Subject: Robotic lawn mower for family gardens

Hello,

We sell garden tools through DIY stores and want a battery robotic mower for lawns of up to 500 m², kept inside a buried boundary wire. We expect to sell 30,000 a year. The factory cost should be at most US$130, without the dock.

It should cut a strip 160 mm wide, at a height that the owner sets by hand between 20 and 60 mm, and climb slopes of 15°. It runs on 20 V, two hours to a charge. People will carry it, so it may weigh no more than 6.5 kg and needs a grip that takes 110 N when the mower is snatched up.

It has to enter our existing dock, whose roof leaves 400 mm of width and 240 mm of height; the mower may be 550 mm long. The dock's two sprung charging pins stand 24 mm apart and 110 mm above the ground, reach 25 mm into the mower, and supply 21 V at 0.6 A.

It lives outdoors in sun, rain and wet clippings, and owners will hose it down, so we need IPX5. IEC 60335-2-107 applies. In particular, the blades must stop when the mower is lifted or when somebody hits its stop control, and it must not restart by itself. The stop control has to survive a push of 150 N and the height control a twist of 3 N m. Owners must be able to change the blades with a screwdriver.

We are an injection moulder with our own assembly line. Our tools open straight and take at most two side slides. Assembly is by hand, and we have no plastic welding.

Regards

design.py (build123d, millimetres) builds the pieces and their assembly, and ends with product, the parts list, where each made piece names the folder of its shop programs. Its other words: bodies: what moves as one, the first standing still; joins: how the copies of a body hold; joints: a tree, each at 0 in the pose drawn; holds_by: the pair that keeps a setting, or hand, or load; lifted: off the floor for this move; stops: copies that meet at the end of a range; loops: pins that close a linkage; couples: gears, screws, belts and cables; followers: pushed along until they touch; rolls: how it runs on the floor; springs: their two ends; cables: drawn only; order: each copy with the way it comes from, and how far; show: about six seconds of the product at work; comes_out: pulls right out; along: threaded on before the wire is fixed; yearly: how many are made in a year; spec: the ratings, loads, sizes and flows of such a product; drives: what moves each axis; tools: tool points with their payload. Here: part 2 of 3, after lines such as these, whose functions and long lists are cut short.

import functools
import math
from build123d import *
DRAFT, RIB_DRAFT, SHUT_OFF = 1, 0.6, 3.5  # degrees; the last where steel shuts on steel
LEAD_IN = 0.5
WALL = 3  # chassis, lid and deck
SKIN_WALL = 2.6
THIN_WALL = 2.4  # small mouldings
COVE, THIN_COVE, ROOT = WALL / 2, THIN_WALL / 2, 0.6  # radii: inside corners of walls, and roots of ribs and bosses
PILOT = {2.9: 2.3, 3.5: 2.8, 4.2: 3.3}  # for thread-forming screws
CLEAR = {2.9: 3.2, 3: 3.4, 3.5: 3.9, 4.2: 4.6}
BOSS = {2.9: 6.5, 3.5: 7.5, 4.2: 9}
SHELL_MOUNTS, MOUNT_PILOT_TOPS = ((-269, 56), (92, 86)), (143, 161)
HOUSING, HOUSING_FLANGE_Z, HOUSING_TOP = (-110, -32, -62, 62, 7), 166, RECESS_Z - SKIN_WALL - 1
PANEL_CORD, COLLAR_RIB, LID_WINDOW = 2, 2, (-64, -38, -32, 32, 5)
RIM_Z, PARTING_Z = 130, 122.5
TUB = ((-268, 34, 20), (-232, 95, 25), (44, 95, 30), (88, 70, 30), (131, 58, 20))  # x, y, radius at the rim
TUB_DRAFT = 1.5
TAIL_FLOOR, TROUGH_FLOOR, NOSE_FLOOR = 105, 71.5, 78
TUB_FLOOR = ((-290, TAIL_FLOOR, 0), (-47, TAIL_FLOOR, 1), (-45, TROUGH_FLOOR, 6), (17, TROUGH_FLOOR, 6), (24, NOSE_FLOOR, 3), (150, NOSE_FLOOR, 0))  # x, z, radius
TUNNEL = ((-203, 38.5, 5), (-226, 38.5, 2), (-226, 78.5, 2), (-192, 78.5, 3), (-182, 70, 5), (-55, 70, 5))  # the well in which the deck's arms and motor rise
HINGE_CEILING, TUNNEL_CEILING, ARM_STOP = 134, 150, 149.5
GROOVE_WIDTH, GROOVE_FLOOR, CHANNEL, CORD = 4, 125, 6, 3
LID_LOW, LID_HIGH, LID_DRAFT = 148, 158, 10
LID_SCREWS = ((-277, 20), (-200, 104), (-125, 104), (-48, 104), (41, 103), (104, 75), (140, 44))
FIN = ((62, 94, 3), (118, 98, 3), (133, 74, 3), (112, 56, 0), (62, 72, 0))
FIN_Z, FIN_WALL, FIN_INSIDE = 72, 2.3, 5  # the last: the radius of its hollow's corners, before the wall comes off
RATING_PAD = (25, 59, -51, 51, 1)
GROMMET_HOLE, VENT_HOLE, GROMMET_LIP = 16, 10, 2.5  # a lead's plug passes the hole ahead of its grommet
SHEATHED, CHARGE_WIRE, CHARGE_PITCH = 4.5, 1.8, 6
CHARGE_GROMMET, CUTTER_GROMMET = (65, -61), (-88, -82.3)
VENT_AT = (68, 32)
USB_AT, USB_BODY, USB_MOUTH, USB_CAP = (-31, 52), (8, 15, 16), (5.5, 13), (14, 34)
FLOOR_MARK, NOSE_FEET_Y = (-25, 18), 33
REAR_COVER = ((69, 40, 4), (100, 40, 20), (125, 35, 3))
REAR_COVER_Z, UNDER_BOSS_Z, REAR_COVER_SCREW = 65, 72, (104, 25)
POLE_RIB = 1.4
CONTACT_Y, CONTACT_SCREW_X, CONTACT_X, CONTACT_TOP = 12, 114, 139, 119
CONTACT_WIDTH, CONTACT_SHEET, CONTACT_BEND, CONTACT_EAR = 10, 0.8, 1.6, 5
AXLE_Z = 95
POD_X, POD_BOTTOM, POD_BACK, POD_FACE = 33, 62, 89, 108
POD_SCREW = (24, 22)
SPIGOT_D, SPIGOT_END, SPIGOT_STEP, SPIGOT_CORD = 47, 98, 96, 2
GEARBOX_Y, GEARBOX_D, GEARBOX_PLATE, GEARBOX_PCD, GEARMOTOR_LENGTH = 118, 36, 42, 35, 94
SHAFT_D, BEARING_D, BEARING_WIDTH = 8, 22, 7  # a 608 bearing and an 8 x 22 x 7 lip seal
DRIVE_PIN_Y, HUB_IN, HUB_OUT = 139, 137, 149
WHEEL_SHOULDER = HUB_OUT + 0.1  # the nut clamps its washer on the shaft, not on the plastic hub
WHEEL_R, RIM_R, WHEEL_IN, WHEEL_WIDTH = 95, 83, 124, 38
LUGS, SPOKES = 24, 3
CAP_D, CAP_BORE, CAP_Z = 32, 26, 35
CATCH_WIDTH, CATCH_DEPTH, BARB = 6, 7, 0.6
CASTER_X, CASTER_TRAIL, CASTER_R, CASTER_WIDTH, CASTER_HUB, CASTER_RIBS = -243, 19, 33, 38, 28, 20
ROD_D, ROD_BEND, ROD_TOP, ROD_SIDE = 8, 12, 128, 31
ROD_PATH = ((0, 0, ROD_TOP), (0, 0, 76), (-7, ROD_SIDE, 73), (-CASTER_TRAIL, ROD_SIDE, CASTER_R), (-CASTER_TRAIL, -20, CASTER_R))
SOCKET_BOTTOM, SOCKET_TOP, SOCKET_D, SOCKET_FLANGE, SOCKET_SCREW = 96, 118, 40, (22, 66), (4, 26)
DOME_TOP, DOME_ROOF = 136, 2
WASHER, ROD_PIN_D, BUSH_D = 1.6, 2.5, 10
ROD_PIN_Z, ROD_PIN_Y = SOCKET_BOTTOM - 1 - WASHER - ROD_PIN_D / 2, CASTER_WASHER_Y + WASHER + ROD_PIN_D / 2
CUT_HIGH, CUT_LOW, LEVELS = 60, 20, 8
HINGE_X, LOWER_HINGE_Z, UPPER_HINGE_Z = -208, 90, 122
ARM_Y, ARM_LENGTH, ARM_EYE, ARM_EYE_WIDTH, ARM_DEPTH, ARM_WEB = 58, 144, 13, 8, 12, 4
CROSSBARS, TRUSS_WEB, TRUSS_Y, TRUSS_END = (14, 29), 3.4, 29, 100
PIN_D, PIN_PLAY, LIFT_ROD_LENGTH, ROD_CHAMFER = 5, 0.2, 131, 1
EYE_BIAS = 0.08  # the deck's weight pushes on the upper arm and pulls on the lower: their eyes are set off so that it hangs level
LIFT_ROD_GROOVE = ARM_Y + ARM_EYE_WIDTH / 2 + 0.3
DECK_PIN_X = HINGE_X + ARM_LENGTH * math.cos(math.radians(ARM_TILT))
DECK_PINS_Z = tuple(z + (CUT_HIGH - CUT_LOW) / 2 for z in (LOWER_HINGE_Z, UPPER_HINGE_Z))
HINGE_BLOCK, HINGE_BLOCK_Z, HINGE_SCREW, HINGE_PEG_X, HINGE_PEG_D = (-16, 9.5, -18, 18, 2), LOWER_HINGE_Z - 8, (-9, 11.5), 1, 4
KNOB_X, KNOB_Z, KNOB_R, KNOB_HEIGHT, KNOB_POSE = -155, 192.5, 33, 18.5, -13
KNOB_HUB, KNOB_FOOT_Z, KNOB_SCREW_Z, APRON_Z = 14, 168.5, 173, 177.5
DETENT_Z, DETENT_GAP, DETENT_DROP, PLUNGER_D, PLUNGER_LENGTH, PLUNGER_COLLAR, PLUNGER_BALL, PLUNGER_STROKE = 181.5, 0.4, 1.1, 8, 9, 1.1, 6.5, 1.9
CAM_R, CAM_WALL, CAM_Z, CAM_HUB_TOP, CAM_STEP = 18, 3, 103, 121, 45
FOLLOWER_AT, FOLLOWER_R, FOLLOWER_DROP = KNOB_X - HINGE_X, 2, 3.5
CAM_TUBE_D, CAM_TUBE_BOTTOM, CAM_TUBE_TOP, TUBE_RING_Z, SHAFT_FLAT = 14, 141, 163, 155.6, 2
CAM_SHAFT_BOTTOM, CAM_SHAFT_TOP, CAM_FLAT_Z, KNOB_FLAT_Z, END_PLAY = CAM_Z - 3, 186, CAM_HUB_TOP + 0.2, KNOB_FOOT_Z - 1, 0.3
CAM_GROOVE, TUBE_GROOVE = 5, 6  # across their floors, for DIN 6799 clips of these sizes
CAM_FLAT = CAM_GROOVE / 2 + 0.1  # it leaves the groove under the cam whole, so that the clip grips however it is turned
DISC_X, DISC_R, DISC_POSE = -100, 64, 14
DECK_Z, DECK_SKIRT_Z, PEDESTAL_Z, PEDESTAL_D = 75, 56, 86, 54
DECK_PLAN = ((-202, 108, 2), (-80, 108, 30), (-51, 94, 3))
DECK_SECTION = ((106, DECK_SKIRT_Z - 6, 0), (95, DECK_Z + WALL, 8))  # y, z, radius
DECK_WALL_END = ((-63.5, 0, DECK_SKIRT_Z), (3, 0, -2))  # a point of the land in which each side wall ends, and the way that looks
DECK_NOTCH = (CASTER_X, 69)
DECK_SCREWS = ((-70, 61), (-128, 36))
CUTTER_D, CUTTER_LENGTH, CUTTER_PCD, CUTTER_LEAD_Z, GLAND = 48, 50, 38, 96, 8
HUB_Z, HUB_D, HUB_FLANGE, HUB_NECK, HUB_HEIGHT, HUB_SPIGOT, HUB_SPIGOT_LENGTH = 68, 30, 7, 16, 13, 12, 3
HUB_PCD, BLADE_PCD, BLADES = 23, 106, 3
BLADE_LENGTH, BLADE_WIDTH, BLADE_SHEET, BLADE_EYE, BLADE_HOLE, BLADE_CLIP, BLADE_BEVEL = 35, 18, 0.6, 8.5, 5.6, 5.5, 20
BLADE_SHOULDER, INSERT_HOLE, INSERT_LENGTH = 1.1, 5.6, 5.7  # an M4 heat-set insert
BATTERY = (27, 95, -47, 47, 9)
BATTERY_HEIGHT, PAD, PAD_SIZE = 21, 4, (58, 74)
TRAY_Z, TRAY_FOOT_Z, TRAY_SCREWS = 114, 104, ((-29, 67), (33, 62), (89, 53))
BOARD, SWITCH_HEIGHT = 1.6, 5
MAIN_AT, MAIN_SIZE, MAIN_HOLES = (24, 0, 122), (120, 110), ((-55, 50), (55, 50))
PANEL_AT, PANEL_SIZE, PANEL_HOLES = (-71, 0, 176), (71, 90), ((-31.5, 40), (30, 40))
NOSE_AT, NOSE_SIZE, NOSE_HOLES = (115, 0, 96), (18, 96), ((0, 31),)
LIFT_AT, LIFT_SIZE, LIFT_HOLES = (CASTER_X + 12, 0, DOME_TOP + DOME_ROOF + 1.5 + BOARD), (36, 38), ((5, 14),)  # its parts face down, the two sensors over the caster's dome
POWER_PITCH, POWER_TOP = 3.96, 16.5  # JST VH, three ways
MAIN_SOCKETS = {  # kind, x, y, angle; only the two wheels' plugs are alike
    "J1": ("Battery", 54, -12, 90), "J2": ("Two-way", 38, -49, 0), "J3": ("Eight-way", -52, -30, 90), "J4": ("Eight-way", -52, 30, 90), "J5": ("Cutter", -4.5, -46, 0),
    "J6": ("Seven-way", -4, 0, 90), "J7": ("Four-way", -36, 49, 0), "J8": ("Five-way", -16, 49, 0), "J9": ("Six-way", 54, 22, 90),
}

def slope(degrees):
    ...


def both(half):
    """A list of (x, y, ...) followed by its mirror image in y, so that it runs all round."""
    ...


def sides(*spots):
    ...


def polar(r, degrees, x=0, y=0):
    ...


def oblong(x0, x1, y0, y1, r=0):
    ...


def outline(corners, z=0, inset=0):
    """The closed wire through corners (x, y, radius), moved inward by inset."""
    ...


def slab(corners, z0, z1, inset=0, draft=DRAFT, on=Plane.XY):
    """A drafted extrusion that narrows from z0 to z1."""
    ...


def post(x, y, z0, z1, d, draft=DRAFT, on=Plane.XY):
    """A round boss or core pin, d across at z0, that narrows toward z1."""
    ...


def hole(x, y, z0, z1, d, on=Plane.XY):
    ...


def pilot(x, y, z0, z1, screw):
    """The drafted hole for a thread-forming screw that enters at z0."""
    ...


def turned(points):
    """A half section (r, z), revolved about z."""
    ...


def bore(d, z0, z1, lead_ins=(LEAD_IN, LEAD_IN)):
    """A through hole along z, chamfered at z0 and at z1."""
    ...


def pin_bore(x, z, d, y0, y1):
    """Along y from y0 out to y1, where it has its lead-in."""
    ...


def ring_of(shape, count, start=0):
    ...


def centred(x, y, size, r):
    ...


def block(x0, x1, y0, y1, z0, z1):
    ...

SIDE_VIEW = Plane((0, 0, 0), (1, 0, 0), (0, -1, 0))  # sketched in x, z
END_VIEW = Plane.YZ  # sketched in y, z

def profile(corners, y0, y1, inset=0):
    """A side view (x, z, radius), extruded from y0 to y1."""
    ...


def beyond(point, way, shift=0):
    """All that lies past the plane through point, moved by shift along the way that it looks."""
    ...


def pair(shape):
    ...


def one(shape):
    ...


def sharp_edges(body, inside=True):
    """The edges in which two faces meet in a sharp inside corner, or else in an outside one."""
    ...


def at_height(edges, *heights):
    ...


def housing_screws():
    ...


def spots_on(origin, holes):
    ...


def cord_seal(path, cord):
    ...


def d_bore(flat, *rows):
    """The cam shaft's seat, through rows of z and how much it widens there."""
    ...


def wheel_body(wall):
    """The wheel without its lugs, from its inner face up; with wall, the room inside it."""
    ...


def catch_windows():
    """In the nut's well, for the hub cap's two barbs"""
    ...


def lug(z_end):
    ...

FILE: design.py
def make_drive_wheel():
    hub_in, floor, pin = HUB_IN - WHEEL_IN, HUB_OUT - WHEEL_IN - 2, DRIVE_PIN_Y - WHEEL_IN
    with BuildPart() as wheel:
        add(wheel_body(0))
        add(wheel_body(SKIN_WALL), mode=Mode.SUBTRACT)
        add(catch_windows(), mode=Mode.SUBTRACT)
        add(ring_of(lug(WHEEL_WIDTH), LUGS) + ring_of(lug(0), LUGS, 180 / LUGS))
        # hub, and the fork that takes the shaft's cross pin
        add([post(0, 0, floor, hub_in, SHAFT_D + 6.4), slab(centred(0, 0, (30, 8.4), 2), floor, hub_in, 0, RIB_DRAFT)])
        add(block(-12.5, 12.5, -1.55, 1.55, hub_in - 1, pin + 1.5), mode=Mode.SUBTRACT)
        add([slab(oblong(s * 7, s * 12.4, -1.5, 1.5), pin, floor - 0.6, 0, RIB_DRAFT) for s in (-1, 1)], mode=Mode.SUBTRACT)
        add(turned([(0, hub_in - 1), (SHAFT_D / 2 + 1.6, hub_in - 1), (SHAFT_D / 2 + 0.05, hub_in + 0.55), (SHAFT_D / 2 + 0.05, floor + 3), (0, floor + 3)]), mode=Mode.SUBTRACT)
    return wheel.part


def make_hub_cap():
    r, seat = CAP_D / 2, CAP_BORE / 2 - 0.1
    tip, crest = -CATCH_DEPTH - 2.6, -CATCH_DEPTH - BARB
    with BuildPart() as cap:
        add(turned([(0, 2.2), (r - 3.5, 2.2), (r - 3, 2.6), (r - 1, 2.6), (r, 1.6), (r, 0), (seat - 1.4, 0), (seat - 1.4, 0.4), (0, 0.4)]))
        # a skirt that centres it, and two legs whose barbs let go when it is prised
        skirt = turned([(seat, 0), (seat - 0.05, -2.5), (seat - 0.5, -3), (seat - 1.3, -3), (seat - 1.4, 0)])
        add(skirt - slab(centred(0, 0, (CATCH_WIDTH + 3, CAP_D), 0), -4, 1))
        leg = turned([(seat, 0), (seat - 0.1, 0.1 - CATCH_DEPTH), (seat + BARB, crest), (seat + BARB - 0.01, crest - 0.3), (seat - 0.5, tip), (seat - 1.25, tip), (seat - 1.4, 0)])
        add(leg & slab(centred(0, 0, (CATCH_WIDTH, CAP_D), 0), 0, tip))
    return cap.part


# ---- Chassis


def tunnel(wall):
    ceiling = [(-240, 90), (-40, 90), (-40, TUNNEL_CEILING), (-174, TUNNEL_CEILING), (-194, HINGE_CEILING), (-240, HINGE_CEILING)]
    well = slab(both(TUNNEL), TAIL_FLOOR - 5, 165, -wall) & profile(ceiling, -100, 100, -wall)
    return [well, post(CASTER_X, 0, TAIL_FLOOR - 5, DOME_TOP + wall * DOME_ROOF / WALL, 20 + 2 * wall, DRAFT)]


def tub(wall):
    return slab(both(TUB), RIM_Z + bool(wall), 60, wall, TUB_DRAFT) & profile([*TUB_FLOOR, (150, 150), (-290, 150)], -110, 110, wall)


def pod_screws():
    return [(sx * POD_SCREW[0], sz * POD_SCREW[1]) for sx in (-1, 1) for sz in (-1, 1)]


def pod_pocket():
    """What the slide forms in the right axle pod: its hollow, the housing's seat and the screw holes."""
    pocket = slab(oblong(WALL - POD_X, POD_X - WALL, POD_BOTTOM + WALL, PARTING_Z + 4, 3), POD_FACE + 1, POD_BACK + 3.5, 0, DRAFT, SIDE_VIEW)
    pocket = pocket.cut(slab(both(TUB), RIM_Z, POD_BOTTOM, 0, TUB_DRAFT), post(0, AXLE_Z, POD_BACK, POD_FACE, SPIGOT_D + 6.2, on=SIDE_VIEW))
    pocket = one(pocket.cut(*(post(x, AXLE_Z + z, POD_BACK, POD_FACE, BOSS[3.5], on=SIDE_VIEW) for x, z in pod_screws())))
    pocket = pocket.fillet(ROOT, sharp_edges(pocket, False).filter_by_position(Axis.Y, -SPIGOT_STEP, 0)) - block(-40, 40, -120, 0, PARTING_Z, 140)
    bores = [post(0, AXLE_Z, POD_FACE + 1, SPIGOT_STEP, SPIGOT_D + 0.5, on=SIDE_VIEW), post(0, AXLE_Z, SPIGOT_STEP + 1, POD_BACK - 3, GEARBOX_D + 4.5, on=SIDE_VIEW)]
    return [pocket, *bores, *(hole(x, AXLE_Z + z, POD_FACE + 1, SPIGOT_STEP, PILOT[3.5], SIDE_VIEW) for x, z in pod_screws())]


def fin_hollow():
    hollow = one(slab([(x, y, FIN_INSIDE) for x, y, _ in FIN], FIN_Z - 1, PARTING_Z, FIN_WALL, RIB_DRAFT) - tub(0))
    return hollow.fillet(THIN_COVE, sharp_edges(hollow, False).filter_by_position(Axis.Z, NOSE_FLOOR + 1, RIM_Z))


def hinge_screws():
    return sides(*((HINGE_X + HINGE_SCREW[0], ARM_Y + s * HINGE_SCREW[1]) for s in (-1, 1)))


def hinge_pegs():
    return sides(*((HINGE_X + HINGE_PEG_X, ARM_Y + s * HINGE_SCREW[1]) for s in (-1, 1)))


def socket_screws():
    return spots_on((CASTER_X, 0), [SOCKET_SCREW])


def floor_z(x):
    """The inside of the chassis's floor, under the board tray."""
    return (TROUGH_FLOOR if x < 0 else NOSE_FLOOR) + WALL


def make_chassis():
    floor, ledge = NOSE_FLOOR + WALL, PARTING_Z + WALL
    under_bosses = [(*spot, 3.5) for spot in sides(REAR_COVER_SCREW)] + [(*spot, 2.9) for spot in sides((CONTACT_SCREW_X, CONTACT_Y))]
    room, (well, dome) = one(tub(WALL)), map(one, tunnel(0))
    room = room.fillet(COVE, sharp_edges(room, False).filter_by_position(Axis.Z, 0, PARTING_Z))
    well = well.fillet(THIN_COVE, sharp_edges(well, False).filter_by_position(Axis.Z, RIM_Z, LID_HIGH))
    dome = dome.fillet(THIN_COVE, dome.edges().group_by(Axis.Z)[-1])
    with BuildPart() as chassis:
        add(tub(0))
        add(slab(both(TUB), PARTING_Z, RIM_Z, -CHANNEL))
        # axle pods, and the ribbed feet that carry the shell's nose
        pod = slab(oblong(-POD_X, POD_X, POD_BACK - 0.5, POD_FACE + 5, 4), PARTING_Z, POD_BOTTOM, 0, RIB_DRAFT)
        add(pair(pod.fillet(3, pod.edges().group_by(Axis.Z)[0]) - block(-40, 40, POD_FACE, 120, 50, 130)))
        add(pair(slab(FIN, PARTING_Z, FIN_Z, 0, RIB_DRAFT)))
        add(pair(slab(FIN, PARTING_Z, ledge)))
        add([slab(oblong(TUB[-1][0] - 2, TUB[-1][0] + CHANNEL - 0.5, y - 1.2, y + 1.2), PARTING_Z, NOSE_FLOOR + 8, 0, RIB_DRAFT) for s in (-1, 1) for _, y in sides((0, NOSE_FEET_Y + 4 * s))])
        flanks = sharp_edges(chassis.part).filter_by_position(Axis.Z, NOSE_FLOOR + 1, PARTING_Z + 1).filter_by_position(Axis.Y, -SPIGOT_STEP, SPIGOT_STEP)
        fillet([edge for edge in flanks if edge.length > 2 * CHANNEL], THIN_COVE)
        add(pair(fin_hollow()), mode=Mode.SUBTRACT)
        x, y = SHELL_MOUNTS[0]
        add(pair(slab([(*polar(8, 150 + a, x, y), r) for a, r in ((-45, 5), (45, 5))] + [(*polar(13, 150 + a, x, y), 0) for a in (135, 225)], PARTING_Z, ledge, -1)))
        for z in (RIM_Z, PARTING_Z - 5):
            add([post(x, y, PARTING_Z, z, BOSS[3.5]) for x, y in sides(*LID_SCREWS)])
        add(slab(oblong(*RATING_PAD), NOSE_FLOOR + 1, NOSE_FLOOR - 1, 0, 5))
        rim = centred(CASTER_X, 0, SOCKET_FLANGE, 7)  # it places the caster's socket
        add((slab(rim, TAIL_FLOOR + 1, TAIL_FLOOR - 2, -4, 25) - slab(rim, TAIL_FLOOR - 3, TAIL_FLOOR + 2, -0.3)) - post(CASTER_X, 0, TAIL_FLOOR - 3, TAIL_FLOOR + 2, SOCKET_D + 0.6))
        add(room, mode=Mode.SUBTRACT)
        add([body - block(-300, 0, -100, 100, 80, TAIL_FLOOR + 1) for body in tunnel(WALL)])
        fillet(at_height(sharp_edges(chassis.part), TAIL_FLOOR + WALL, HINGE_CEILING + WALL), COVE)
        add([well, dome], mode=Mode.SUBTRACT)
        add(slab(both(TUB), GROOVE_FLOOR, RIM_Z + 1, -GROOVE_WIDTH, -DRAFT) - slab(both(TUB), GROOVE_FLOOR - 1, RIM_Z + 2, -0.1), mode=Mode.SUBTRACT)
        add([solid for shape in pod_pocket() for solid in pair(shape)], mode=Mode.SUBTRACT)
        # bosses, the cam shaft's bearing, the battery's pocket and the service socket's sleeve
        r, shoulder = CAM_TUBE_D / 2, CAM_TUBE_D / 2 + 0.7 * CORD
        tube = [(r - 0.15, CAM_TUBE_BOTTOM), (r, TUNNEL_CEILING + 1), (shoulder, TUNNEL_CEILING + 1), (shoulder - 0.05, TUBE_RING_Z), (r, TUBE_RING_Z), (r - 0.1, CAM_TUBE_TOP - 1.5), (r - 0.65, CAM_TUBE_TOP)]
        add(Pos(KNOB_X, 0) * turned([(0, CAM_TUBE_BOTTOM), *tube, (0, CAM_TUBE_TOP)]))
        add([post(x, y, TUNNEL_CEILING + 1, ARM_STOP, ARM_EYE_WIDTH, 10) for x, y in sides((DECK_PIN_X, ARM_Y))])  # the deck's upper stop
        add([Pos(x, y, HINGE_CEILING) * turned([(0, 1), (HINGE_PEG_D / 2, 1), (HINGE_PEG_D / 2 - 0.05, -THIN_WALL), (HINGE_PEG_D / 2 - 0.8, -THIN_WALL - 2), (0, -THIN_WALL - 2)]) for x, y in hinge_pegs()])
        add([post(x, y, HINGE_CEILING + 1, HINGE_CEILING + 10, BOSS[3.5]) for x, y in hinge_screws()])
        add([post(x, y, TAIL_FLOOR + 1, TAIL_FLOOR + 13, BOSS[3.5]) for x, y in socket_screws()])
        add([post(x, y, TAIL_FLOOR + 1, LIFT_AT[2] - BOARD, BOSS[2.9] + 0.4, RIB_DRAFT) for x, y in spots_on(LIFT_AT, LIFT_HOLES)])
        add([post(x, y, floor - 1, NOSE_AT[2], BOSS[2.9]) for x, y in spots_on(NOSE_AT, NOSE_HOLES)])
        add([post(x, y, floor_z(x) - 1, TRAY_FOOT_Z, BOSS[3.5] + 0.6) for x, y in sides(*TRAY_SCREWS)])
        add([post(x, y, NOSE_FLOOR + 1, z, BOSS[d]) for x, y, d in under_bosses for z in (UNDER_BOSS_Z, floor + 4)])
        add([slab(centred(x, 0, (2.2, 70), 0), floor - 1, floor + 11) for x in (BATTERY[0] - 1.4, BATTERY[1] + 1.4)])
        add(pair(slab(oblong(45, 77, BATTERY[3] + 0.2, BATTERY[3] + 2.4), floor - 1, floor + 13)))
        add(slab(centred(*USB_AT, USB_BODY[:2], 0.5), TROUGH_FLOOR + 2, TROUGH_FLOOR + 13, -2.6))
        fillet(at_height(sharp_edges(chassis.part), floor, TAIL_FLOOR + WALL), ROOT)
        add(post(*CUTTER_GROMMET, TAIL_FLOOR + WALL, TAIL_FLOOR + 2 * WALL, GROMMET_HOLE + 1.3, -DRAFT), mode=Mode.SUBTRACT)  # a flat seat for the grommet's barb
        add(slab(centred(*USB_AT, USB_CAP, 6.9), TROUGH_FLOOR - 1, TROUGH_FLOOR + 1, -5, 45), mode=Mode.SUBTRACT)
        add([slab(centred(*USB_AT, USB_BODY[:2], 0), TROUGH_FLOOR + WALL, 90, -0.1, -RIB_DRAFT), slab(centred(*USB_AT, USB_MOUTH, 0.5), 65, 80, 0, 0)], mode=Mode.SUBTRACT)
        add(Pos(KNOB_X, 0) * bore(SHAFT_D + 0.25, CAM_TUBE_BOTTOM, CAM_TUBE_TOP, (0, LEAD_IN)), mode=Mode.SUBTRACT)
        add(Pos(*FLOOR_MARK) * make_ring(4.6, 6.6, 1.4, TROUGH_FLOOR - 1), mode=Mode.SUBTRACT)
        add([hole(*CHARGE_GROMMET, 75, 85, GROMMET_HOLE), hole(*CUTTER_GROMMET, 100, 110, GROMMET_HOLE)], mode=Mode.SUBTRACT)
        add([hole(x, y, 110, RIM_Z + 1, PILOT[3.5]) for x, y in sides(*LID_SCREWS)], mode=Mode.SUBTRACT)
        add([hole(x, y, PARTING_Z - 1, ledge + 1, CLEAR[4.2]) for x, y in sides(*SHELL_MOUNTS)], mode=Mode.SUBTRACT)
        add([hole(x, y, HINGE_CEILING - 1, HINGE_CEILING + 8, PILOT[3.5]) for x, y in hinge_screws()], mode=Mode.SUBTRACT)
        add([hole(x, y, TAIL_FLOOR - 1, TAIL_FLOOR + 11, PILOT[3.5]) for x, y in socket_screws()], mode=Mode.SUBTRACT)
        add([pilot(x, y, LIFT_AT[2], LIFT_AT[2] - 22, 2.9) for x, y in spots_on(LIFT_AT, LIFT_HOLES)], mode=Mode.SUBTRACT)
        add([pilot(x, y, NOSE_AT[2] + 1, floor, 2.9) for x, y in spots_on(NOSE_AT, NOSE_HOLES)], mode=Mode.SUBTRACT)
        add([pilot(x, y, TRAY_FOOT_Z + 1, floor_z(x), 3.5) for x, y in sides(*TRAY_SCREWS)], mode=Mode.SUBTRACT)
        add([hole(x, y, UNDER_BOSS_Z - 1, floor + 2.2, PILOT[d]) for x, y, d in under_bosses], mode=Mode.SUBTRACT)
    return chassis.part


def lid_body(wall):
    top = [(-290, 110), (150, 110), (150, LID_LOW - 15), (92, LID_HIGH, 10), (-178, LID_HIGH, 10), (-196, LID_LOW, 10), (-290, LID_LOW)]
    body = one(slab(both(TUB), RIM_Z + 2 - 3 * bool(wall), 165, wall * 0.85 - 3.2 - 0.5 * bool(wall), LID_DRAFT) & profile(top, -110, 110, wall))
    return body.fillet(COVE + WALL - wall, sharp_edges(body, False).filter_by_position(Axis.Z, RIM_Z + WALL, 165))


def make_lid():
    """Shuts the chassis's dry room"""
    tongue_z, collar = GROOVE_FLOOR + 0.77 * CORD, oblong(*HOUSING)
    with BuildPart() as lid:
        add(slab(both(TUB), RIM_Z, RIM_Z + WALL, -CHANNEL + 0.1))
        add(lid_body(0))
        fillet(sharp_edges(lid.part), COVE)
        add([post(x, y, RIM_Z, RIM_Z + WALL, BOSS[3.5] + 1) for x, y in sides(*LID_SCREWS)])
        add(slab(both(TUB), RIM_Z, tongue_z, -GROOVE_WIDTH + 0.5) - slab(both(TUB), tongue_z - 1, RIM_Z + 1, -1.3))
        add(lid_body(WALL), mode=Mode.SUBTRACT)
        add([hole(x, y, RIM_Z - 1, RIM_Z + 5, CLEAR[3.5]) for x, y in sides(*LID_SCREWS)], mode=Mode.SUBTRACT)
        # a sleeve with a lead-in of 20 degrees, which squeezes the O-ring on the cam shaft's tube by a fifth, sideways
        foot, top, seat, neck = TUNNEL_CEILING + WALL + 0.4, TUBE_RING_Z + 1.35 * CORD, CAM_TUBE_D / 2 + 0.78 * CORD, CAM_TUBE_D / 2 + 0.2
        add([post(KNOB_X, 0, LID_HIGH - 2, z, 2 * seat + 5.4) for z in (foot, top + THIN_WALL)])
        add(Pos(KNOB_X, 0) * turned([(0, foot), (seat + (TUBE_RING_Z - foot) * slope(20), foot), (seat, TUBE_RING_Z), (seat - 0.04, top), (neck, top), (neck, 165), (0, 165)]), mode=Mode.SUBTRACT)
        # a collar with the groove for the panel's seal, and blind bosses for its screws
        add(slab(collar, LID_HIGH - 1, HOUSING_FLANGE_Z, -COLLAR_RIB - 0.5) - slab(collar, LID_HIGH, HOUSING_FLANGE_Z + 1, THIN_WALL + COLLAR_RIB + 0.3, -DRAFT))
        add([post(x, y, LID_HIGH - 1, HOUSING_FLANGE_Z, BOSS[3.5] + 2.3) for x, y in housing_screws()])
        add(slab(collar, LID_HIGH, HOUSING_FLANGE_Z + 1, -0.2, -DRAFT) - slab(collar, LID_HIGH - 1, HOUSING_FLANGE_Z + 2, THIN_WALL + 0.2), mode=Mode.SUBTRACT)
        fillet(at_height(sharp_edges(lid.part), LID_HIGH), ROOT)
        add([pilot(x, y, HOUSING_FLANGE_Z + 1, LID_HIGH - 0.2, 3.5) for x, y in housing_screws()], mode=Mode.SUBTRACT)
        add([slab(oblong(*LID_WINDOW), 150, LID_HIGH + 1, 0, 0), hole(*VENT_AT, 150, 165, VENT_HOLE)], mode=Mode.SUBTRACT)
    return lid.part


def make_lid_seal():
    """A 3 mm cord, moulded endless and drawn free, that the lid's tongue squeezes by 23 in 100"""
    return cord_seal(outline(both(TUB), 0, -GROOVE_WIDTH / 2 - 0.05), CORD)


def make_service_cap():
    with BuildPart() as cap:
        add(slab(centred(0, 0, USB_CAP, 6.9), 0, -2, 0, 4))
        add(slab(centred(0, 0, USB_CAP, 6.9), -1.5, -2.5, 2.5, 10))
        add(slab(centred(0, 0, USB_MOUTH, 0.5), 0, 2, -0.3, 0))
    return cap.part


def rear_cover_body(wall):
    wells = [post(x, y, REAR_COVER_Z - 1, UNDER_BOSS_Z - THIN_WALL + wall, 8.4 + 2 * wall, DRAFT) for x, y in sides(REAR_COVER_SCREW)]
    return slab(both(REAR_COVER), NOSE_FLOOR + bool(wall), REAR_COVER_Z + wall, wall, 4).cut(*wells)


def rear_cover_notches(grow=0):
    """For the two contacts and their wires. Those of the contacts reach down to the floor, and drain it"""
    strips = [slab(centred(REAR_COVER[-1][0], y, (10, CONTACT_WIDTH + 0.3), 0), REAR_COVER_Z + THIN_WALL - grow, NOSE_FLOOR + 1, -grow, -SHUT_OFF) for y in (-CONTACT_Y, CONTACT_Y)]
    return [*strips, slab(centred(REAR_COVER[0][0] + 12, -REAR_COVER[0][1], (7.7, 10), 0), NOSE_FLOOR - 7 - grow, NOSE_FLOOR + 1, -grow, -SHUT_OFF)]


def make_rear_cover():
    with BuildPart() as cover:
        add(rear_cover_body(0))
        add(rear_cover_body(THIN_WALL), mode=Mode.SUBTRACT)
        add(rear_cover_notches(), mode=Mode.SUBTRACT)
        # a rib, so that no water on the floor joins the two poles
        add(slab(oblong(REAR_COVER[0][0] + 2, REAR_COVER[-1][0] - 2, -POLE_RIB / 2, POLE_RIB / 2), REAR_COVER_Z + 1, UNDER_BOSS_Z, 0, RIB_DRAFT))
        add([hole(x, y, REAR_COVER_Z, NOSE_FLOOR, CLEAR[3.5]) for x, y in sides(REAR_COVER_SCREW)], mode=Mode.SUBTRACT)
    return cover.part


def make_charging_contact():
    """A leaf behind the port's window; its screw hole is at the origin."""
    reach, top, t = CONTACT_X - CONTACT_SCREW_X, CONTACT_TOP - UNDER_BOSS_Z + CONTACT_SHEET, CONTACT_SHEET
    with BuildPart() as contact:
        add(profile([(-CONTACT_EAR, 0), (reach, 0, CONTACT_BEND + t), (reach, top), (reach - t, top), (reach - t, t, CONTACT_BEND), (-CONTACT_EAR, t)], -CONTACT_WIDTH / 2, CONTACT_WIDTH / 2))
        Hole(CLEAR[2.9] / 2)
    return contact.part

def make_board_tray():
    """Carries the main board, and holds the battery and the service socket down"""
    x, _, z = MAIN_AT
    top, pad_top = TRAY_Z + THIN_WALL, NOSE_FLOOR + WALL + BATTERY_HEIGHT + 0.7 * PAD
    with BuildPart() as tray:
        add(slab(both([(x - MAIN_SIZE[0] / 2, 75, 4), (43, 70, 4), (52, 54, 3), (76, 54, 3), (82, 61, 3), (98, 60, 5)]), TRAY_Z, top))
        add([post(px, py, TRAY_Z, TRAY_FOOT_Z, 12.4, DRAFT) for px, py in sides(*TRAY_SCREWS)])
        add([slab(centred(px, 0, (2, 80), 0), TRAY_Z, pad_top) for px in (40, 54, 68, 82)])
        add(slab(centred(USB_AT[0], USB_AT[1] - 5, (8, 2.4), 0), TRAY_Z, TROUGH_FLOOR + WALL + USB_BODY[2], 0, RIB_DRAFT))
        add([post(px, py, top, z, BOSS[2.9]) for px, py in spots_on(MAIN_AT, MAIN_HOLES)])
        add([post(x + px, py, top, z, 4) for px, py in ((-57, 0), (57, 6), (-11, 0), (-26, 53), (-4.5, -52.5))])
        fillet(sharp_edges(tray.part), ROOT)
        add([post(px, py, top + 1, TRAY_FOOT_Z + THIN_WALL, 8, DRAFT) for px, py in sides(*TRAY_SCREWS)], mode=Mode.SUBTRACT)
        add([hole(px, py, TRAY_FOOT_Z - 1, top, CLEAR[3.5]) for px, py in sides(*TRAY_SCREWS)], mode=Mode.SUBTRACT)
        add([hole(px, py, TRAY_Z - 1, z + 1, PILOT[2.9]) for px, py in spots_on(MAIN_AT, MAIN_HOLES)], mode=Mode.SUBTRACT)
        add([slab(centred(0, py, (36, 26), 5), TRAY_Z - 1, top + 1, 0, 0) for py in (-26, 26)], mode=Mode.SUBTRACT)
    return tray.part


def make_battery_pad():
    with BuildPart() as pad:
        with BuildSketch():
            RectangleRounded(*PAD_SIZE, PAD)
        extrude(amount=PAD)
    return pad.part


# ---- Axle


def make_axle_housing():
    """Along z from the pod's face outward."""
    tip, seat = SPIGOT_END - POD_FACE, GEARBOX_Y - POD_FACE
    r, boss, end = SPIGOT_D / 2, BEARING_D / 2, seat + WALL + 2 * BEARING_WIDTH + 0.6
    groove, deep = r + 0.1 + 1.3 * SPIGOT_CORD, 0.77 * SPIGOT_CORD  # round the spigot's root, for the O-ring that the flange presses on the pod's face
    with BuildPart() as housing:
        add(slab(centred(0, 0, (2 * POD_X - 3, 2 * POD_X - 8), 6), 0, WALL))
        shroud = [(r + 1.1, WALL + deep), (r + 0.8, end), (r - 1.2, end), (r - 1.4, seat + WALL)]
        add(turned([(0, tip), (r - 0.7, tip), (r - 0.1, tip + 1), (r + 0.1, 0), (groove + 2, 0), (groove + 1.95, WALL), (groove + 0.4, WALL + deep), *shroud, (boss + 2.8, seat + WALL), (boss + 2.5, end), (0, end)]))
        root, *coves = sorted(at_height(sharp_edges(housing.part), seat + WALL, WALL + deep), key=lambda edge: edge.length)
        fillet(coves, THIN_COVE)
        fillet(root, 0.8)  # as much as the heads of the gearmotor's screws leave
        add(ring_of(Solid.make_loft([outline(oblong(r - 0.5, x, -t, t), z) for z, x, t in ((WALL, POD_X - 4.5, 1.2), (end - 0.5, r + 2.5, 0.9))], ruled=True), 4))
        add(ring_of(slab(oblong(boss + 1, r, -1.1, 1.1), seat + WALL, seat + 12), 4))
        fillet([edge for edge in sharp_edges(housing.part) if 0.5 < min(abs(edge.center().X), abs(edge.center().Y)) < 1.5], ROOT)  # along the ribs' flanks
        add(turned([(r + 0.1, 0), (groove, 0), (groove - 0.03, deep), (r + 0.13, deep)]), mode=Mode.SUBTRACT)
        add(post(0, 0, tip - 1, seat, GEARBOX_PLATE + 0.9), mode=Mode.SUBTRACT)
        fillet(at_height(sharp_edges(housing.part), seat), THIN_COVE)
        add(turned([(0, seat - 1), (8.1, seat - 1), (8.1, seat + WALL), (boss - 0.02, seat + WALL), (boss - 0.02, end - 0.5), (boss + 0.48, end), (0, end)]), mode=Mode.SUBTRACT)
        add(ring_of(hole(GEARBOX_PCD / 2, 0, seat - 1, seat + WALL, 3.2), 4, 45), mode=Mode.SUBTRACT)
        add([hole(x, y, -1, WALL + 1, CLEAR[3.5]) for x, y in pod_screws()], mode=Mode.SUBTRACT)
    return housing.part


# ---- Caster


def make_caster_rod():
    with BuildPart() as rod:
        with BuildLine() as path:
            FilletPolyline(*ROD_PATH, radius=ROD_BEND)
        with BuildSketch(Plane.XY.offset(ROD_TOP)):
            Circle(ROD_D / 2)
        sweep(path=path.line)
        chamfer([edge for face in rod.faces().filter_by(GeomType.PLANE) for edge in face.edges()], LEAD_IN)
        add([hole(0, 0, ROD_TOP + 1, ROD_TOP - 10, 4), hole(0, 0, ROD_TOP, ROD_TOP - 12, 3.3), hole(0, ROD_PIN_Z, -6, 6, ROD_PIN_D, END_VIEW), hole(-CASTER_TRAIL, ROD_PIN_Y, CASTER_R - 6, CASTER_R + 6, ROD_PIN_D)], mode=Mode.SUBTRACT)
    return rod.part


def make_caster_socket():
    flange = TAIL_FLOOR - WALL
    with BuildPart() as socket:
        add(slab(centred(0, 0, SOCKET_FLANGE, 7), TAIL_FLOOR, flange))
        add(post(0, 0, TAIL_FLOOR, SOCKET_BOTTOM, SOCKET_D, 8))
        add(post(0, 0, TAIL_FLOOR + 1, SOCKET_BOTTOM + THIN_WALL, SOCKET_D - 5, 8).cut(*ring_of(slab(oblong(0, 20, -0.9, 0.9), SOCKET_BOTTOM, TAIL_FLOOR + 2, 0, RIB_DRAFT), 6)), mode=Mode.SUBTRACT)
        add(post(0, 0, SOCKET_BOTTOM + 1, SOCKET_TOP, 16))
        add(ring_of(slab(oblong(6, 9.7, -0.9, 0.9), TAIL_FLOOR, TAIL_FLOOR + 6, 0, DRAFT), 6))
        seat = BUSH_D / 2  # reamed, so that the stem turns and drops freely
        add(turned([(0, SOCKET_BOTTOM), (seat + 0.4, SOCKET_BOTTOM), (seat, SOCKET_BOTTOM + 0.4), (seat, SOCKET_TOP - 0.4), (seat + 0.4, SOCKET_TOP), (0, SOCKET_TOP)]), mode=Mode.SUBTRACT)
        add([hole(x, y, flange - 1, TAIL_FLOOR + 1, CLEAR[3.5]) for x, y in sides(SOCKET_SCREW)], mode=Mode.SUBTRACT)
    return socket.part


def make_caster_wheel():
    half, r, eye, hub = CASTER_WIDTH / 2, CASTER_R - 1.2, ROD_D / 2 + 0.15, CASTER_HUB / 2
    with BuildPart() as wheel:
        with BuildSketch(Plane.XZ):
            with BuildLine():
                ThreePointArc((r - 2, -half), (r, 0), (r - 2, half))
                side = [(r - 2, half), (r - 3.6, half), (r - 4, 1.3), (eye + 2.8, 1.3), (eye + 2.5, hub), (eye + 0.6, hub), (eye + 0.16, hub - 0.5)]
                Polyline(*side, (eye, 0), *((a, -b) for a, b in side[::-1]))
            make_face()
        revolve(axis=Axis.Z)
        rib = Solid.make_loft([outline(oblong(r - 2.6, r + rise, -w, w), z) for z, rise, w in ((3 - half, -1, 0.5), (-7, 0.9, 1.3), (0, 1.17, 1.5), (7, 0.9, 1.3), (half - 3, -1, 0.5))], ruled=True)
        add(ring_of(rib, CASTER_RIBS))
        add(turned([(r - 1, -0.7), (r + 0.3, -0.4), (r + 0.35, 0), (r + 0.3, 0.4), (r - 1, 0.7)]))  # the seam
        for s in (-1, 1):
            add(ring_of(slab(oblong(eye + 1.5, r - 3, -1, 1), 0, s * (hub - 1), 0, RIB_DRAFT), 5))
    return wheel.part


# ---- Height of cut


def hinge_face(z):
    """How far a hinge block's drafted side lies from its middle, at a pin's height."""
    return HINGE_BLOCK[3] - (z - HINGE_BLOCK_Z) * slope(RIB_DRAFT)


def hinge_bores():
    return [shape for z in (LOWER_HINGE_Z, UPPER_HINGE_Z) for shape in pair(pin_bore(0, z - LOWER_HINGE_Z, PIN_D - 0.04, 0, hinge_face(z)))]


def hinge_front(inset=0):
    """All ahead of a hinge block's front, which leans so that the mould can shut over the slot's mouth."""
    return beyond((HINGE_BLOCK[1], 0, HINGE_BLOCK_Z - LOWER_HINGE_Z), (1, 0, slope(SHUT_OFF)), -inset)


def make_hinge_block():
    """About the lower hinge pin's middle."""
    low, top = HINGE_BLOCK_Z - LOWER_HINGE_Z, HINGE_CEILING - LOWER_HINGE_Z
    x0, x1, _, half, corner = HINGE_BLOCK
    slot = ARM_EYE_WIDTH / 2 + 0.6
    with BuildPart() as hinge:
        add(slab(oblong(x0, x1 + 2 * corner, -half, half, corner), low, top, 0, RIB_DRAFT))
        add(hinge_front(), mode=Mode.SUBTRACT)
        fillet(hinge.faces().sort_by(Axis.X)[-1].edges().filter_by(Axis.Y, reverse=True), corner)
        add(slab(oblong(x0 + THIN_WALL, x1 + 2, -slot, slot), low - 1, top - THIN_WALL, 0, RIB_DRAFT), mode=Mode.SUBTRACT)
        fillet(sharp_edges(hinge.part), THIN_COVE)
        add(pair(slab(oblong(x0 + 2, x1, slot + 2.2, half - 2), low - 1, top - THIN_WALL, 0, RIB_DRAFT) - hinge_front(2)), mode=Mode.SUBTRACT)
        fillet(sharp_edges(hinge.part), ROOT)  # as much as the screws' heads leave
        add(hinge_bores(), mode=Mode.SUBTRACT)
        add([hole(x, y, top - 4, top + 1, d) for x, y, d in sides((*HINGE_SCREW, CLEAR[3.5]), (HINGE_PEG_X, HINGE_SCREW[1], HINGE_PEG_D + 0.15))], mode=Mode.SUBTRACT)
    return hinge.part


def web(a, b, thick=ARM_WEB, depth=ARM_DEPTH):
    """A beam from a to b in plan, drafted both ways from z = 0."""
    bar = oblong(0, math.dist(a, b), -thick / 2, thick / 2)
    return Plane((*a, 0), (b[0] - a[0], b[1] - a[1], 0), (0, 0, 1)) * Solid.make_loft([outline(bar, z, abs(z) * slope(DRAFT)) for z in (-depth / 2, 0, depth / 2)], ruled=True)


def arm_eyes(upper):
    bias = EYE_BIAS if upper else -EYE_BIAS
    return -bias, ARM_LENGTH + bias


def arm_bores(upper):
    return [shape for x in arm_eyes(upper) for shape in pair(pin_bore(x, 0, PIN_D + PIN_PLAY, ARM_Y - 6, ARM_Y + ARM_EYE_WIDTH / 2))]


def lift_arm(upper):
    """Along x from its hinge. A truss ties its two sides, so that one follower carries the deck level"""
    near, far = CROSSBARS
    knot = (FOLLOWER_AT, TRUSS_Y)
    braces = (((near, 0), (far, TRUSS_Y)), ((far, TRUSS_Y), (near, ARM_Y)), ((far, TRUSS_Y), (FOLLOWER_AT, ARM_Y)), ((far, 12), knot), (knot, (TRUSS_END, ARM_Y)))
    with BuildPart() as arm:
        add(pair(web((0, ARM_Y), (ARM_LENGTH, ARM_Y))))
        for x in CROSSBARS:
            add(web((x, -ARM_Y), (x, ARM_Y), TRUSS_WEB))
        for a, b in braces:
            add(pair(web(a, b, TRUSS_WEB)))
        add(pair(Solid.make_loft([outline(centred(*knot, (4.8, 4.8), 1.5), z, abs(z) * slope(DRAFT)) for z in (-ARM_DEPTH / 2, 0, ARM_DEPTH / 2)], ruled=True)))
        for x in arm_eyes(upper):
            add(pair(hole(x, 0, ARM_Y - ARM_EYE_WIDTH / 2, ARM_Y + ARM_EYE_WIDTH / 2, ARM_EYE, SIDE_VIEW)))
        if upper:
            follower = [(-FOLLOWER_R + 0.1, ARM_DEPTH / 2 - 0.5), (-FOLLOWER_R - 0.1, 0), (-FOLLOWER_R, -FOLLOWER_DROP - FOLLOWER_R, FOLLOWER_R - 0.1)]
            add(profile([(FOLLOWER_AT + s * p[0], *p[1:]) for s in (1, -1) for p in follower[::s]], CAM_R - CAM_WALL - 3, ARM_Y) & web((FOLLOWER_AT, CAM_R - CAM_WALL - 2.5), (FOLLOWER_AT, ARM_Y), 8, 14))
        add(arm_bores(upper), mode=Mode.SUBTRACT)
    return arm.part


def make_lower_arm():
    return lift_arm(False)


def make_upper_arm():
    return lift_arm(True)


def make_lift_rod():
    """Along z about its middle, with a groove for a DIN 6799 4 clip at each end"""
    half, groove, r = LIFT_ROD_LENGTH / 2, LIFT_ROD_GROOVE, PIN_D / 2
    end = [(r, groove), (2, groove), (2, groove + 0.8), (r, groove + 0.8), (r, half - ROD_CHAMFER), (r - ROD_CHAMFER, half), (0, half)]
    with BuildPart() as rod:
        add(turned([*((a, -b) for a, b in end[::-1]), *end]))
    return rod.part


def follower_z(level):
    """Height of the follower's underside at a level, 0 being the highest cut."""
    tilt = math.asin((CUT_HIGH - CUT_LOW) * (0.5 - level / (LEVELS - 1)) / ARM_LENGTH)
    return UPPER_HINGE_Z + FOLLOWER_AT * math.sin(tilt) - FOLLOWER_DROP * math.cos(tilt) - FOLLOWER_R


def make_height_cam():
    """A cup whose rim has a flat land for each level, and a stop at both ends"""
    top = follower_z(0) - CAM_Z + 6
    track = [(-8, follower_z(0))]
    for k in range(LEVELS - 1):
        track += [(k * CAM_STEP + 8, follower_z(k)), ((k + 1) * CAM_STEP - 6, follower_z(k + 1))]
    track += [((LEVELS - 1) * CAM_STEP + 12, follower_z(LEVELS - 1))]
    cuts = []
    for i, (a, z) in enumerate(track):
        lean = 0.3 * ((i == len(track) - 1) - (i == 0))
        cuts.append(Wire.make_polygon([(11, 0, z - CAM_Z), (23, 0, z - CAM_Z), (23, lean, top + 1), (11, lean, top + 1)]).rotate(Axis.Z, 90 + a))
    with BuildPart() as cam:
        add(post(0, 0, 0, top, 2 * CAM_R + 0.4))
        add(post(0, 0, top + 1, WALL, 2 * (CAM_R - CAM_WALL) + 0.4), mode=Mode.SUBTRACT)
        add(Solid.make_loft(cuts, ruled=True), mode=Mode.SUBTRACT)
        add(post(0, 0, 1, CAM_HUB_TOP - CAM_Z, CAM_TUBE_D - 0.6))
        fillet(at_height(sharp_edges(cam.part), WALL), COVE)
        add(d_bore(CAM_FLAT, (0, 0), (4, 0), (CAM_HUB_TOP - CAM_Z - LEAD_IN, 0.14), (CAM_HUB_TOP - CAM_Z, 0.14 + LEAD_IN)).rotate(Axis.Z, KNOB_POSE), mode=Mode.SUBTRACT)
    return cam.part


def cam_shaft_grooves():
    """Lower edges of the three grooves, 0.8 wide, for DIN 6799 clips: under the cam, under the chassis's tube and on it."""
    return CAM_Z - 0.8, CAM_TUBE_BOTTOM - END_PLAY - 0.8, CAM_TUBE_TOP - 0.1


def make_cam_shaft():
    """Keys the knob to the cam by two flats; the knob's screw goes into its cross hole"""
    r = SHAFT_D / 2
    grooves = [p for z, d in zip(cam_shaft_grooves(), (CAM_GROOVE, TUBE_GROOVE, TUBE_GROOVE)) for p in ((r, z), (d / 2, z), (d / 2, z + 0.8), (r, z + 0.8))]
    with BuildPart() as shaft:
        add(turned([(0, CAM_SHAFT_BOTTOM), (r - 0.5, CAM_SHAFT_BOTTOM), (r, CAM_SHAFT_BOTTOM + 0.5), *grooves, (r, CAM_SHAFT_TOP - 0.5), (r - 0.5, CAM_SHAFT_TOP), (0, CAM_SHAFT_TOP)]))
        add([block(CAM_FLAT, 6, -5, 5, CAM_SHAFT_BOTTOM - 1, CAM_FLAT_Z), block(SHAFT_FLAT, 6, -5, 5, KNOB_FLAT_Z, CAM_SHAFT_TOP + 1)], mode=Mode.SUBTRACT)
        add(hole(0, KNOB_SCREW_Z, -r - 1, r, 3, END_VIEW), mode=Mode.SUBTRACT)
    return shaft.part


# ---- Deck and cutter


def deck_section(wall):
    corners = [(y, z - 2 * wall * (k == 0), r) for k, (y, z, r) in enumerate(DECK_SECTION)]
    return slab([*corners, *((-y, z, r) for y, z, r in corners[::-1])], -260, 10, wall, 0, END_VIEW)


def make_deck_shield():
    with BuildPart() as shield:
        add(deck_section(0))
        add(slab(both(DECK_PLAN), DECK_SKIRT_Z, PEDESTAL_Z), mode=Mode.INTERSECT)
        add(deck_section(WALL), mode=Mode.SUBTRACT)
        add(beyond(*DECK_WALL_END), mode=Mode.SUBTRACT)
        add(post(DECK_NOTCH[0], 0, PEDESTAL_Z, DECK_Z - 1, 2 * DECK_NOTCH[1], DRAFT), mode=Mode.SUBTRACT)
        # the motor's pedestal, which shrouds the hub, and ribs
        add(post(DISC_X, 0, DECK_Z + 1, PEDESTAL_Z, PEDESTAL_D, DRAFT))
        add(post(DISC_X, 0, DECK_Z - 1, PEDESTAL_Z - WALL, PEDESTAL_D - 2 * WALL, DRAFT), mode=Mode.SUBTRACT)
        add(pair(slab(oblong(-196, -58, 71, 73), DECK_Z + 1, DECK_Z + 8)) + [slab(oblong(-168, -166, -72, 72), DECK_Z + 1, DECK_Z + 7)])
        add(hole(DISC_X, 0, DECK_Z, PEDESTAL_Z + 1, 16.2), mode=Mode.SUBTRACT)
        add([hole(*polar(CUTTER_PCD / 2, 45 + 90 * k, DISC_X), DECK_Z, PEDESTAL_Z + 1, CLEAR[3]) for k in range(4)], mode=Mode.SUBTRACT)
        add([hole(x, y, DECK_Z - 1, DECK_Z + 5, CLEAR[3.5]) for x, y in sides(*DECK_SCREWS)], mode=Mode.SUBTRACT)
    return shield.part


def motor_cup(wall):
    cup = post(DISC_X, 0, DECK_Z + WALL - bool(wall), PEDESTAL_Z + CUTTER_LENGTH + 6 - wall, PEDESTAL_D + 0.4 + 2 * (THIN_WALL - wall), DRAFT)
    return cup.fillet(THIN_COVE + THIN_WALL - wall, cup.edges().group_by(Axis.Z)[-1])


def carrier_bores():
    """Through the two cheeks, which lean in by 0.65 over their height."""
    foot, top, cheek = DECK_Z + WALL + 1, DECK_PINS_Z[1] + 6, ARM_Y - ARM_EYE_WIDTH / 2 - 0.1
    return [shape for z in DECK_PINS_Z for shape in pair(pin_bore(DECK_PIN_X, z, PIN_D + 0.1, ARM_Y - 14, cheek - 0.65 * (z - foot) / (top - foot)))]


def lead_slot(grow=0):
    """Open downward, so that the motor drops out with its lead."""
    return slab(oblong(DISC_X - 5, DISC_X + 5, -CUTTER_D / 2 - GLAND - 1, -CUTTER_D / 2), CUTTER_LEAD_Z + 6 + grow, DECK_Z + WALL - 1, -grow, -SHUT_OFF)


def make_motor_carrier():
    """Covers the cutting motor and hangs the deck on the arms"""
    base, cheek, rib_top = DECK_Z + WALL, ARM_Y - ARM_EYE_WIDTH / 2 - 0.5, DECK_PINS_Z[0] - 6
    foot, top, lean = base + 1, DECK_PINS_Z[1] + 6, 0.65  # of a cheek
    side_view = profile([(DECK_PIN_X - 24, foot), (DECK_PIN_X + 7, foot), (DECK_PIN_X + 7 - lean, top), (DECK_PIN_X - 6, top)], 0, ARM_Y)
    end_view = slab([(cheek - 4.2, foot), (cheek + 0.4, foot), (cheek + 0.4 - lean, top), (cheek - 4.2 + lean, top)], DISC_X, 0, 0, 0, END_VIEW)
    with BuildPart() as carrier:
        add(slab(both([(-134, 43, 5), (-78, 65, 6), (-57, 65, 4)]), base, base + WALL))
        add(motor_cup(0))
        add(pair(one(side_view & end_view)))
        add(pair(slab(oblong(DECK_PIN_X - 12, DECK_PIN_X - 9, 12, cheek - 2), base + 1, rib_top, 0, RIB_DRAFT)))
        fillet([edge for edge in sharp_edges(carrier.part) if edge.center().Z < rib_top - 1], THIN_COVE)
        add([post(x, y, base + 1, base + 12, BOSS[3.5]) for x, y in sides(*DECK_SCREWS)])
        add(motor_cup(THIN_WALL), mode=Mode.SUBTRACT)
        add([*carrier_bores(), lead_slot()], mode=Mode.SUBTRACT)
        add([pilot(x, y, base - 1, base + 13, 3.5) for x, y in sides(*DECK_SCREWS)], mode=Mode.SUBTRACT)
    return carrier.part


def make_disc_hub():
    """Its flange stands on z = 0"""
    r, seat, spigot = HUB_D / 2, SHAFT_D / 2 + 0.01, HUB_SPIGOT / 2
    with BuildPart() as hub:
        add(turned([(seat, -HUB_SPIGOT_LENGTH), (spigot - 0.4, -HUB_SPIGOT_LENGTH), (spigot, 0.4 - HUB_SPIGOT_LENGTH), (spigot, 0), (r, 0), (r, HUB_FLANGE), (HUB_NECK / 2, HUB_FLANGE), (HUB_NECK / 2, HUB_HEIGHT - 0.4), (HUB_NECK / 2 - 0.4, HUB_HEIGHT), (seat + 0.4, HUB_HEIGHT), (seat, HUB_HEIGHT - 0.4)]))
        with PolarLocations(HUB_PCD / 2, BLADES):
            Hole(1.5)
        add(hole(0, HUB_FLANGE / 2, 0, -r - 1, 4, END_VIEW), mode=Mode.SUBTRACT)
    return hub.part


def make_cutting_disc():
    """Its seat on the hub lies on z = 0."""
    pad = CUT_HIGH + BLADE_SHOULDER - HUB_Z
    low, spigot = pad + 1.5, HUB_SPIGOT / 2 + 0.1
    with BuildPart() as disc:
        underside = [(0, -6), (spigot + 1.6, -6), (spigot + 2.2, -WALL), (26, -WALL), (38, low), (DISC_R - 2.6, low), (DISC_R - 2.2, pad + 0.4), (DISC_R - 0.05, pad + 0.4), (DISC_R, low)]
        add(turned([*underside, (DISC_R - 0.1, low + WALL), (38.5, low + WALL), (26.5, 0), (spigot, 0), (spigot - 0.05, -3.6), (0, -3.6)]))
        guard = post(DISC_R + 9, 0, low + 1, pad + 0.4, 58, 3) - post(DISC_R + 9, 0, pad, low + 2, 55, 3)
        add(ring_of(guard & hole(0, 0, pad, 0, 2 * DISC_R - 2), BLADES))
        add([rib.rotate(Axis.Z, angle) for angle in (-13, 13) for rib in ring_of(slab(oblong(48.6, DISC_R - 2, -0.7, 0.7), low + 1, pad + 0.5, 0, 3), BLADES)])
        add([shape for z in (pad, pad + INSERT_LENGTH + 0.2) for shape in ring_of(post(BLADE_PCD / 2, 0, low + 1, z, 12.4, DRAFT), BLADES)])
        add(post(0, 0, -6, -5.5, 3, 20), mode=Mode.SUBTRACT)
        with PolarLocations(BLADE_PCD / 2, BLADES):
            Hole(INSERT_HOLE / 2)
        with PolarLocations(HUB_PCD / 2, BLADES):
            Hole(CLEAR[3] / 2)
    return disc.part


def blade_outline():
    half, tip = BLADE_WIDTH / 2, BLADE_LENGTH - BLADE_EYE
    return both([(-BLADE_EYE, half - BLADE_CLIP, 0.5), (BLADE_CLIP - BLADE_EYE, half, 0.5), (tip, half, 0.5)])


def make_blade():
    half, run = BLADE_WIDTH / 2, BLADE_SHEET / slope(BLADE_BEVEL)
    with BuildPart() as blade:
        add(slab(blade_outline(), 0, BLADE_SHEET, 0, 0))
        Hole(BLADE_HOLE / 2)
        add(pair(slab([(half, 0.02), (half + 1, 0.02), (half + 1, 2 * BLADE_SHEET), (half - 2 * run, 2 * BLADE_SHEET)], -BLADE_LENGTH, BLADE_LENGTH, 0, 0, END_VIEW)), mode=Mode.SUBTRACT)
    return blade.part


# ---- Circuit boards


def bare_board(corners, holes):
    with BuildPart() as board:
        add(slab(corners, 0, BOARD, 0, 0))
        with Locations(*sides(*holes)):
            Hole(CLEAR[2.9] / 2)
    return board.part


def make_main_board():
    _, x, y, _ = MAIN_SOCKETS["J1"]
    with BuildPart() as board:
        add(bare_board(centred(0, 0, MAIN_SIZE, 3), MAIN_HOLES))
        with Locations((x, y)), GridLocations(0, POWER_PITCH, 1, 3):
            Hole(0.85)  # for the battery socket's posts
    return board.part


def make_panel_board():
    return bare_board(centred(0, 0, PANEL_SIZE, 2), PANEL_HOLES)


def make_nose_board():
    return bare_board(centred(0, 0, NOSE_SIZE, 4), NOSE_HOLES)


def make_lift_board():
    return bare_board(centred(0, 0, LIFT_SIZE, 2), LIFT_HOLES)


# ---- Bought parts


def pan_screw(d, length, head, high, point, shoulder=()):
    with BuildPart() as screw:
        shank = [(0, -length), (0.1 * d if point else 0.38 * d, -length), (d / 2, -length + (0.8 if point else 0.12) * d), *(shoulder or [(d / 2, 0)])]
        add(turned([*shank, (head / 2, 0), (head / 2, 0.5 * high), (0.42 * head, 0.8 * high), (0.3 * head, high), (0, high)]))
        add([slab(centred(0, 0, size, 0), high + 0.1, 0.4 * high, 0, 5) for size in ((0.55 * head, 0.2 * d), (0.2 * d, 0.55 * head))], mode=Mode.SUBTRACT)
    return screw.part


def make_tapping_screw(d, length):
    return pan_screw(d, length, 1.9 * d, 0.83 * d, True)


def make_machine_screw(d, length):
    return pan_screw(d, length, *{3: (5.6, 2.4), 4: (8, 3.1)}[d], False)


def make_blade_screw():
    return pan_screw(4, 7, 9, 2.4, False, [(2, -BLADE_SHOULDER), (2.65, -BLADE_SHOULDER), (2.65, 0)])


def make_set_screw():
    with BuildPart() as screw:
        add(turned([(0, -10), (1.55, -10), (2, -9.5), (2, 0), (0, 0)]))
        with BuildSketch():
            RegularPolygon(1, 6, major_radius=False)
        extrude(amount=-2.5, mode=Mode.SUBTRACT)
    return screw.part


def make_ring(inside, outside, high, z=0):
    return turned([(inside / 2, z), (outside / 2, z), (outside / 2, z + high), (inside / 2, z + high)])


def make_nut(d, flats, high, collar=0):
    with BuildPart() as nut:
        with BuildSketch():
            RegularPolygon(flats / 2, 6, major_radius=False)
        extrude(amount=high)
        if collar:
            add(post(0, 0, high, high + collar, flats - 0.6, 20))
        Hole(d / 2)
    return nut.part


def make_e_clip(groove, outside):
    with BuildPart() as clip:
        add(make_ring(groove, outside, 0.7))
        add(slab([(0, -0.4 * groove), (outside, -0.55 * groove), (outside, 0.55 * groove), (0, 0.4 * groove)], -1, 2, 0, 0), mode=Mode.SUBTRACT)
    return clip.part


def make_pin(d, length, end=0.5):
    return turned([(0, 0), (d / 2 - end, 0), (d / 2, end), (d / 2, length - end), (d / 2 - end, length), (0, length)])


def make_headed_pin(d, length):
    return turned([(0, -length), (d / 2 - 0.6, -length), (d / 2, 1 - length), (d / 2, 0), (0.8 * d, 0), (0.8 * d, 1.1), (0.8 * d - 0.4, 1.5), (0, 1.5)])


def make_plunger_body():
    """A smooth sleeve with a collar, whose face lies on z = 0."""
    r, collar, room = PLUNGER_D / 2, PLUNGER_COLLAR, PLUNGER_BALL / 2 + 0.05
    outside = [(r + 0.25, 0), (r + 0.25, -collar), (r, -collar), (r, 0.5 - PLUNGER_LENGTH), (r - 0.5, -PLUNGER_LENGTH)]
    return turned([*outside, (0, -PLUNGER_LENGTH), (0, 0.5 - PLUNGER_LENGTH), (room, 0.5 - PLUNGER_LENGTH), (room, -0.5), (room - 0.3, 0)])


def make_plunger_ball():
    with BuildPart() as ball:
        Sphere(PLUNGER_BALL / 2)
    return ball.part


def make_spring_pin(d, length):
    with BuildPart() as pin:
        add(make_ring(0.6 * d, d, length, -length))
        add(block(-0.15, 0.15, -d, 0, -length, 0), mode=Mode.SUBTRACT)
    return pin.part


def make_o_ring(inside, cord):
    with BuildPart() as ring:
        Torus((inside + cord) / 2, cord / 2)
    return ring.part


def make_shaft_seal():
    r, h, w = SHAFT_D / 2, (BEARING_D - SHAFT_D) / 2, BEARING_WIDTH
    case = [(0.93, 0), (1, 0.1), (1, 0.9), (0.93, 1), (0.76, 1), (0.72, 0.95), (0.72, 0.28)]
    lip = [(0.3, 0.28), (0.25, 0.42), (0.3, 0.56), (0.3, 0.76), (0.36, 0.8), (0.36, 0.88), (0.3, 0.95), (0.23, 0.95), (0, 0.72), (0.205, 0.28), (0.22, 0)]
    return turned([(r + a * h, b * w) for a, b in case] + [(r + a * w, b * w) for a, b in lip])


def make_grommet(hole_d, cable_d, ways=1):
    """Its flange lies under z = 0; a cone snaps through the wall. Free, its neck is 0.4 larger and its bore a tenth smaller"""
    neck, r = hole_d / 2, hole_d / 2 + GROMMET_LIP
    with BuildPart() as grommet:
        add(turned([(0, -2), (r - 1, -2), (r, -1), (r, 0), (neck, 0), (neck, WALL), (neck + 0.6, WALL), (neck + 0.6, WALL + 0.4), (neck - 1, WALL + 2), (0, WALL + 2)]))
        if ways > 1:
            add([post(s * CHARGE_PITCH / 2, 0, -1, -3.5, 5.2, 10) for s in (-1, 1)])
        with GridLocations(CHARGE_PITCH, 0, ways, 1):
            Hole(cable_d / 2)
    return grommet.part


def make_vent():
    """A grommet shut by a membrane that passes air and sound."""
    with BuildPart() as vent:
        add(make_grommet(VENT_HOLE, 6))
        add(hole(0, 0, -1.6, -1.4, 6.5))
    return vent.part


def make_bush():
    """Its outside is as sold, its bore as it closes in a reamed seat."""
    return turned([(4.04, 1), (7.5, 1), (7.5, 0), (5.03, 0), (5.03, -5.7), (4.55, -6.5), (4.04, -6.5)])


def make_axle_cap():
    return turned([(3.85, 1), (5.6, 0), (8, 0), (8, 2.2), (6.4, 4.6), (3.4, 6), (0, 6.3), (0, 5.9), (3.3, 5.6), (6.1, 4.3), (7.6, 2.1), (7.6, 0.4), (5.7, 0.4), (3.85, 1.4)])


def make_ring_terminal():
    with BuildPart() as terminal:
        add([hole(0, 0, 0, 0.75, 5.7), block(0, 4.8, -1.4, 1.4, 0, 0.75), hole(0, 1.66, 4.2, 9, 3.3, END_VIEW)])
        add([hole(0, 0, -1, 1, 3.2), hole(0, 1.66, 4, 10, 2, END_VIEW)], mode=Mode.SUBTRACT)
    return terminal.part


def make_gearmotor():
    """Brushless motor and three planetary stages; its face lies on z = 0."""
    r, plate, back = GEARBOX_D / 2, GEARBOX_PLATE / 2, -GEARMOTOR_LENGTH
    with BuildPart() as motor:
        add(turned([(0, back), (r - 2, back), (r, back + 2), (r, -47), (r - 1.5, -47), (r - 1.5, -43), (r, -43), (r, -7), (plate, -7), (plate, -0.8), (plate - 0.8, 0), (8, 0), (8, 2), (4.03, 2), (4.03, -12), (0, -12)]))
        add(ring_of(hole(GEARBOX_PCD / 2, 0, 0, -6, 3), 4, 45), mode=Mode.SUBTRACT)
    return motor.part


def make_gearmotor_shaft():
    shoulder = WHEEL_SHOULDER - GEARBOX_Y
    with BuildPart() as shaft:
        add(turned([(0, -11.9), (4, -11.9), (4, shoulder - 0.3), (3.7, shoulder), (3, shoulder), (3, shoulder + 9), (2.5, shoulder + 9.5), (0, shoulder + 9.5)]))
        add(hole(0, DRIVE_PIN_Y - GEARBOX_Y, -5, 5, 3, END_VIEW), mode=Mode.SUBTRACT)
    return shaft.part
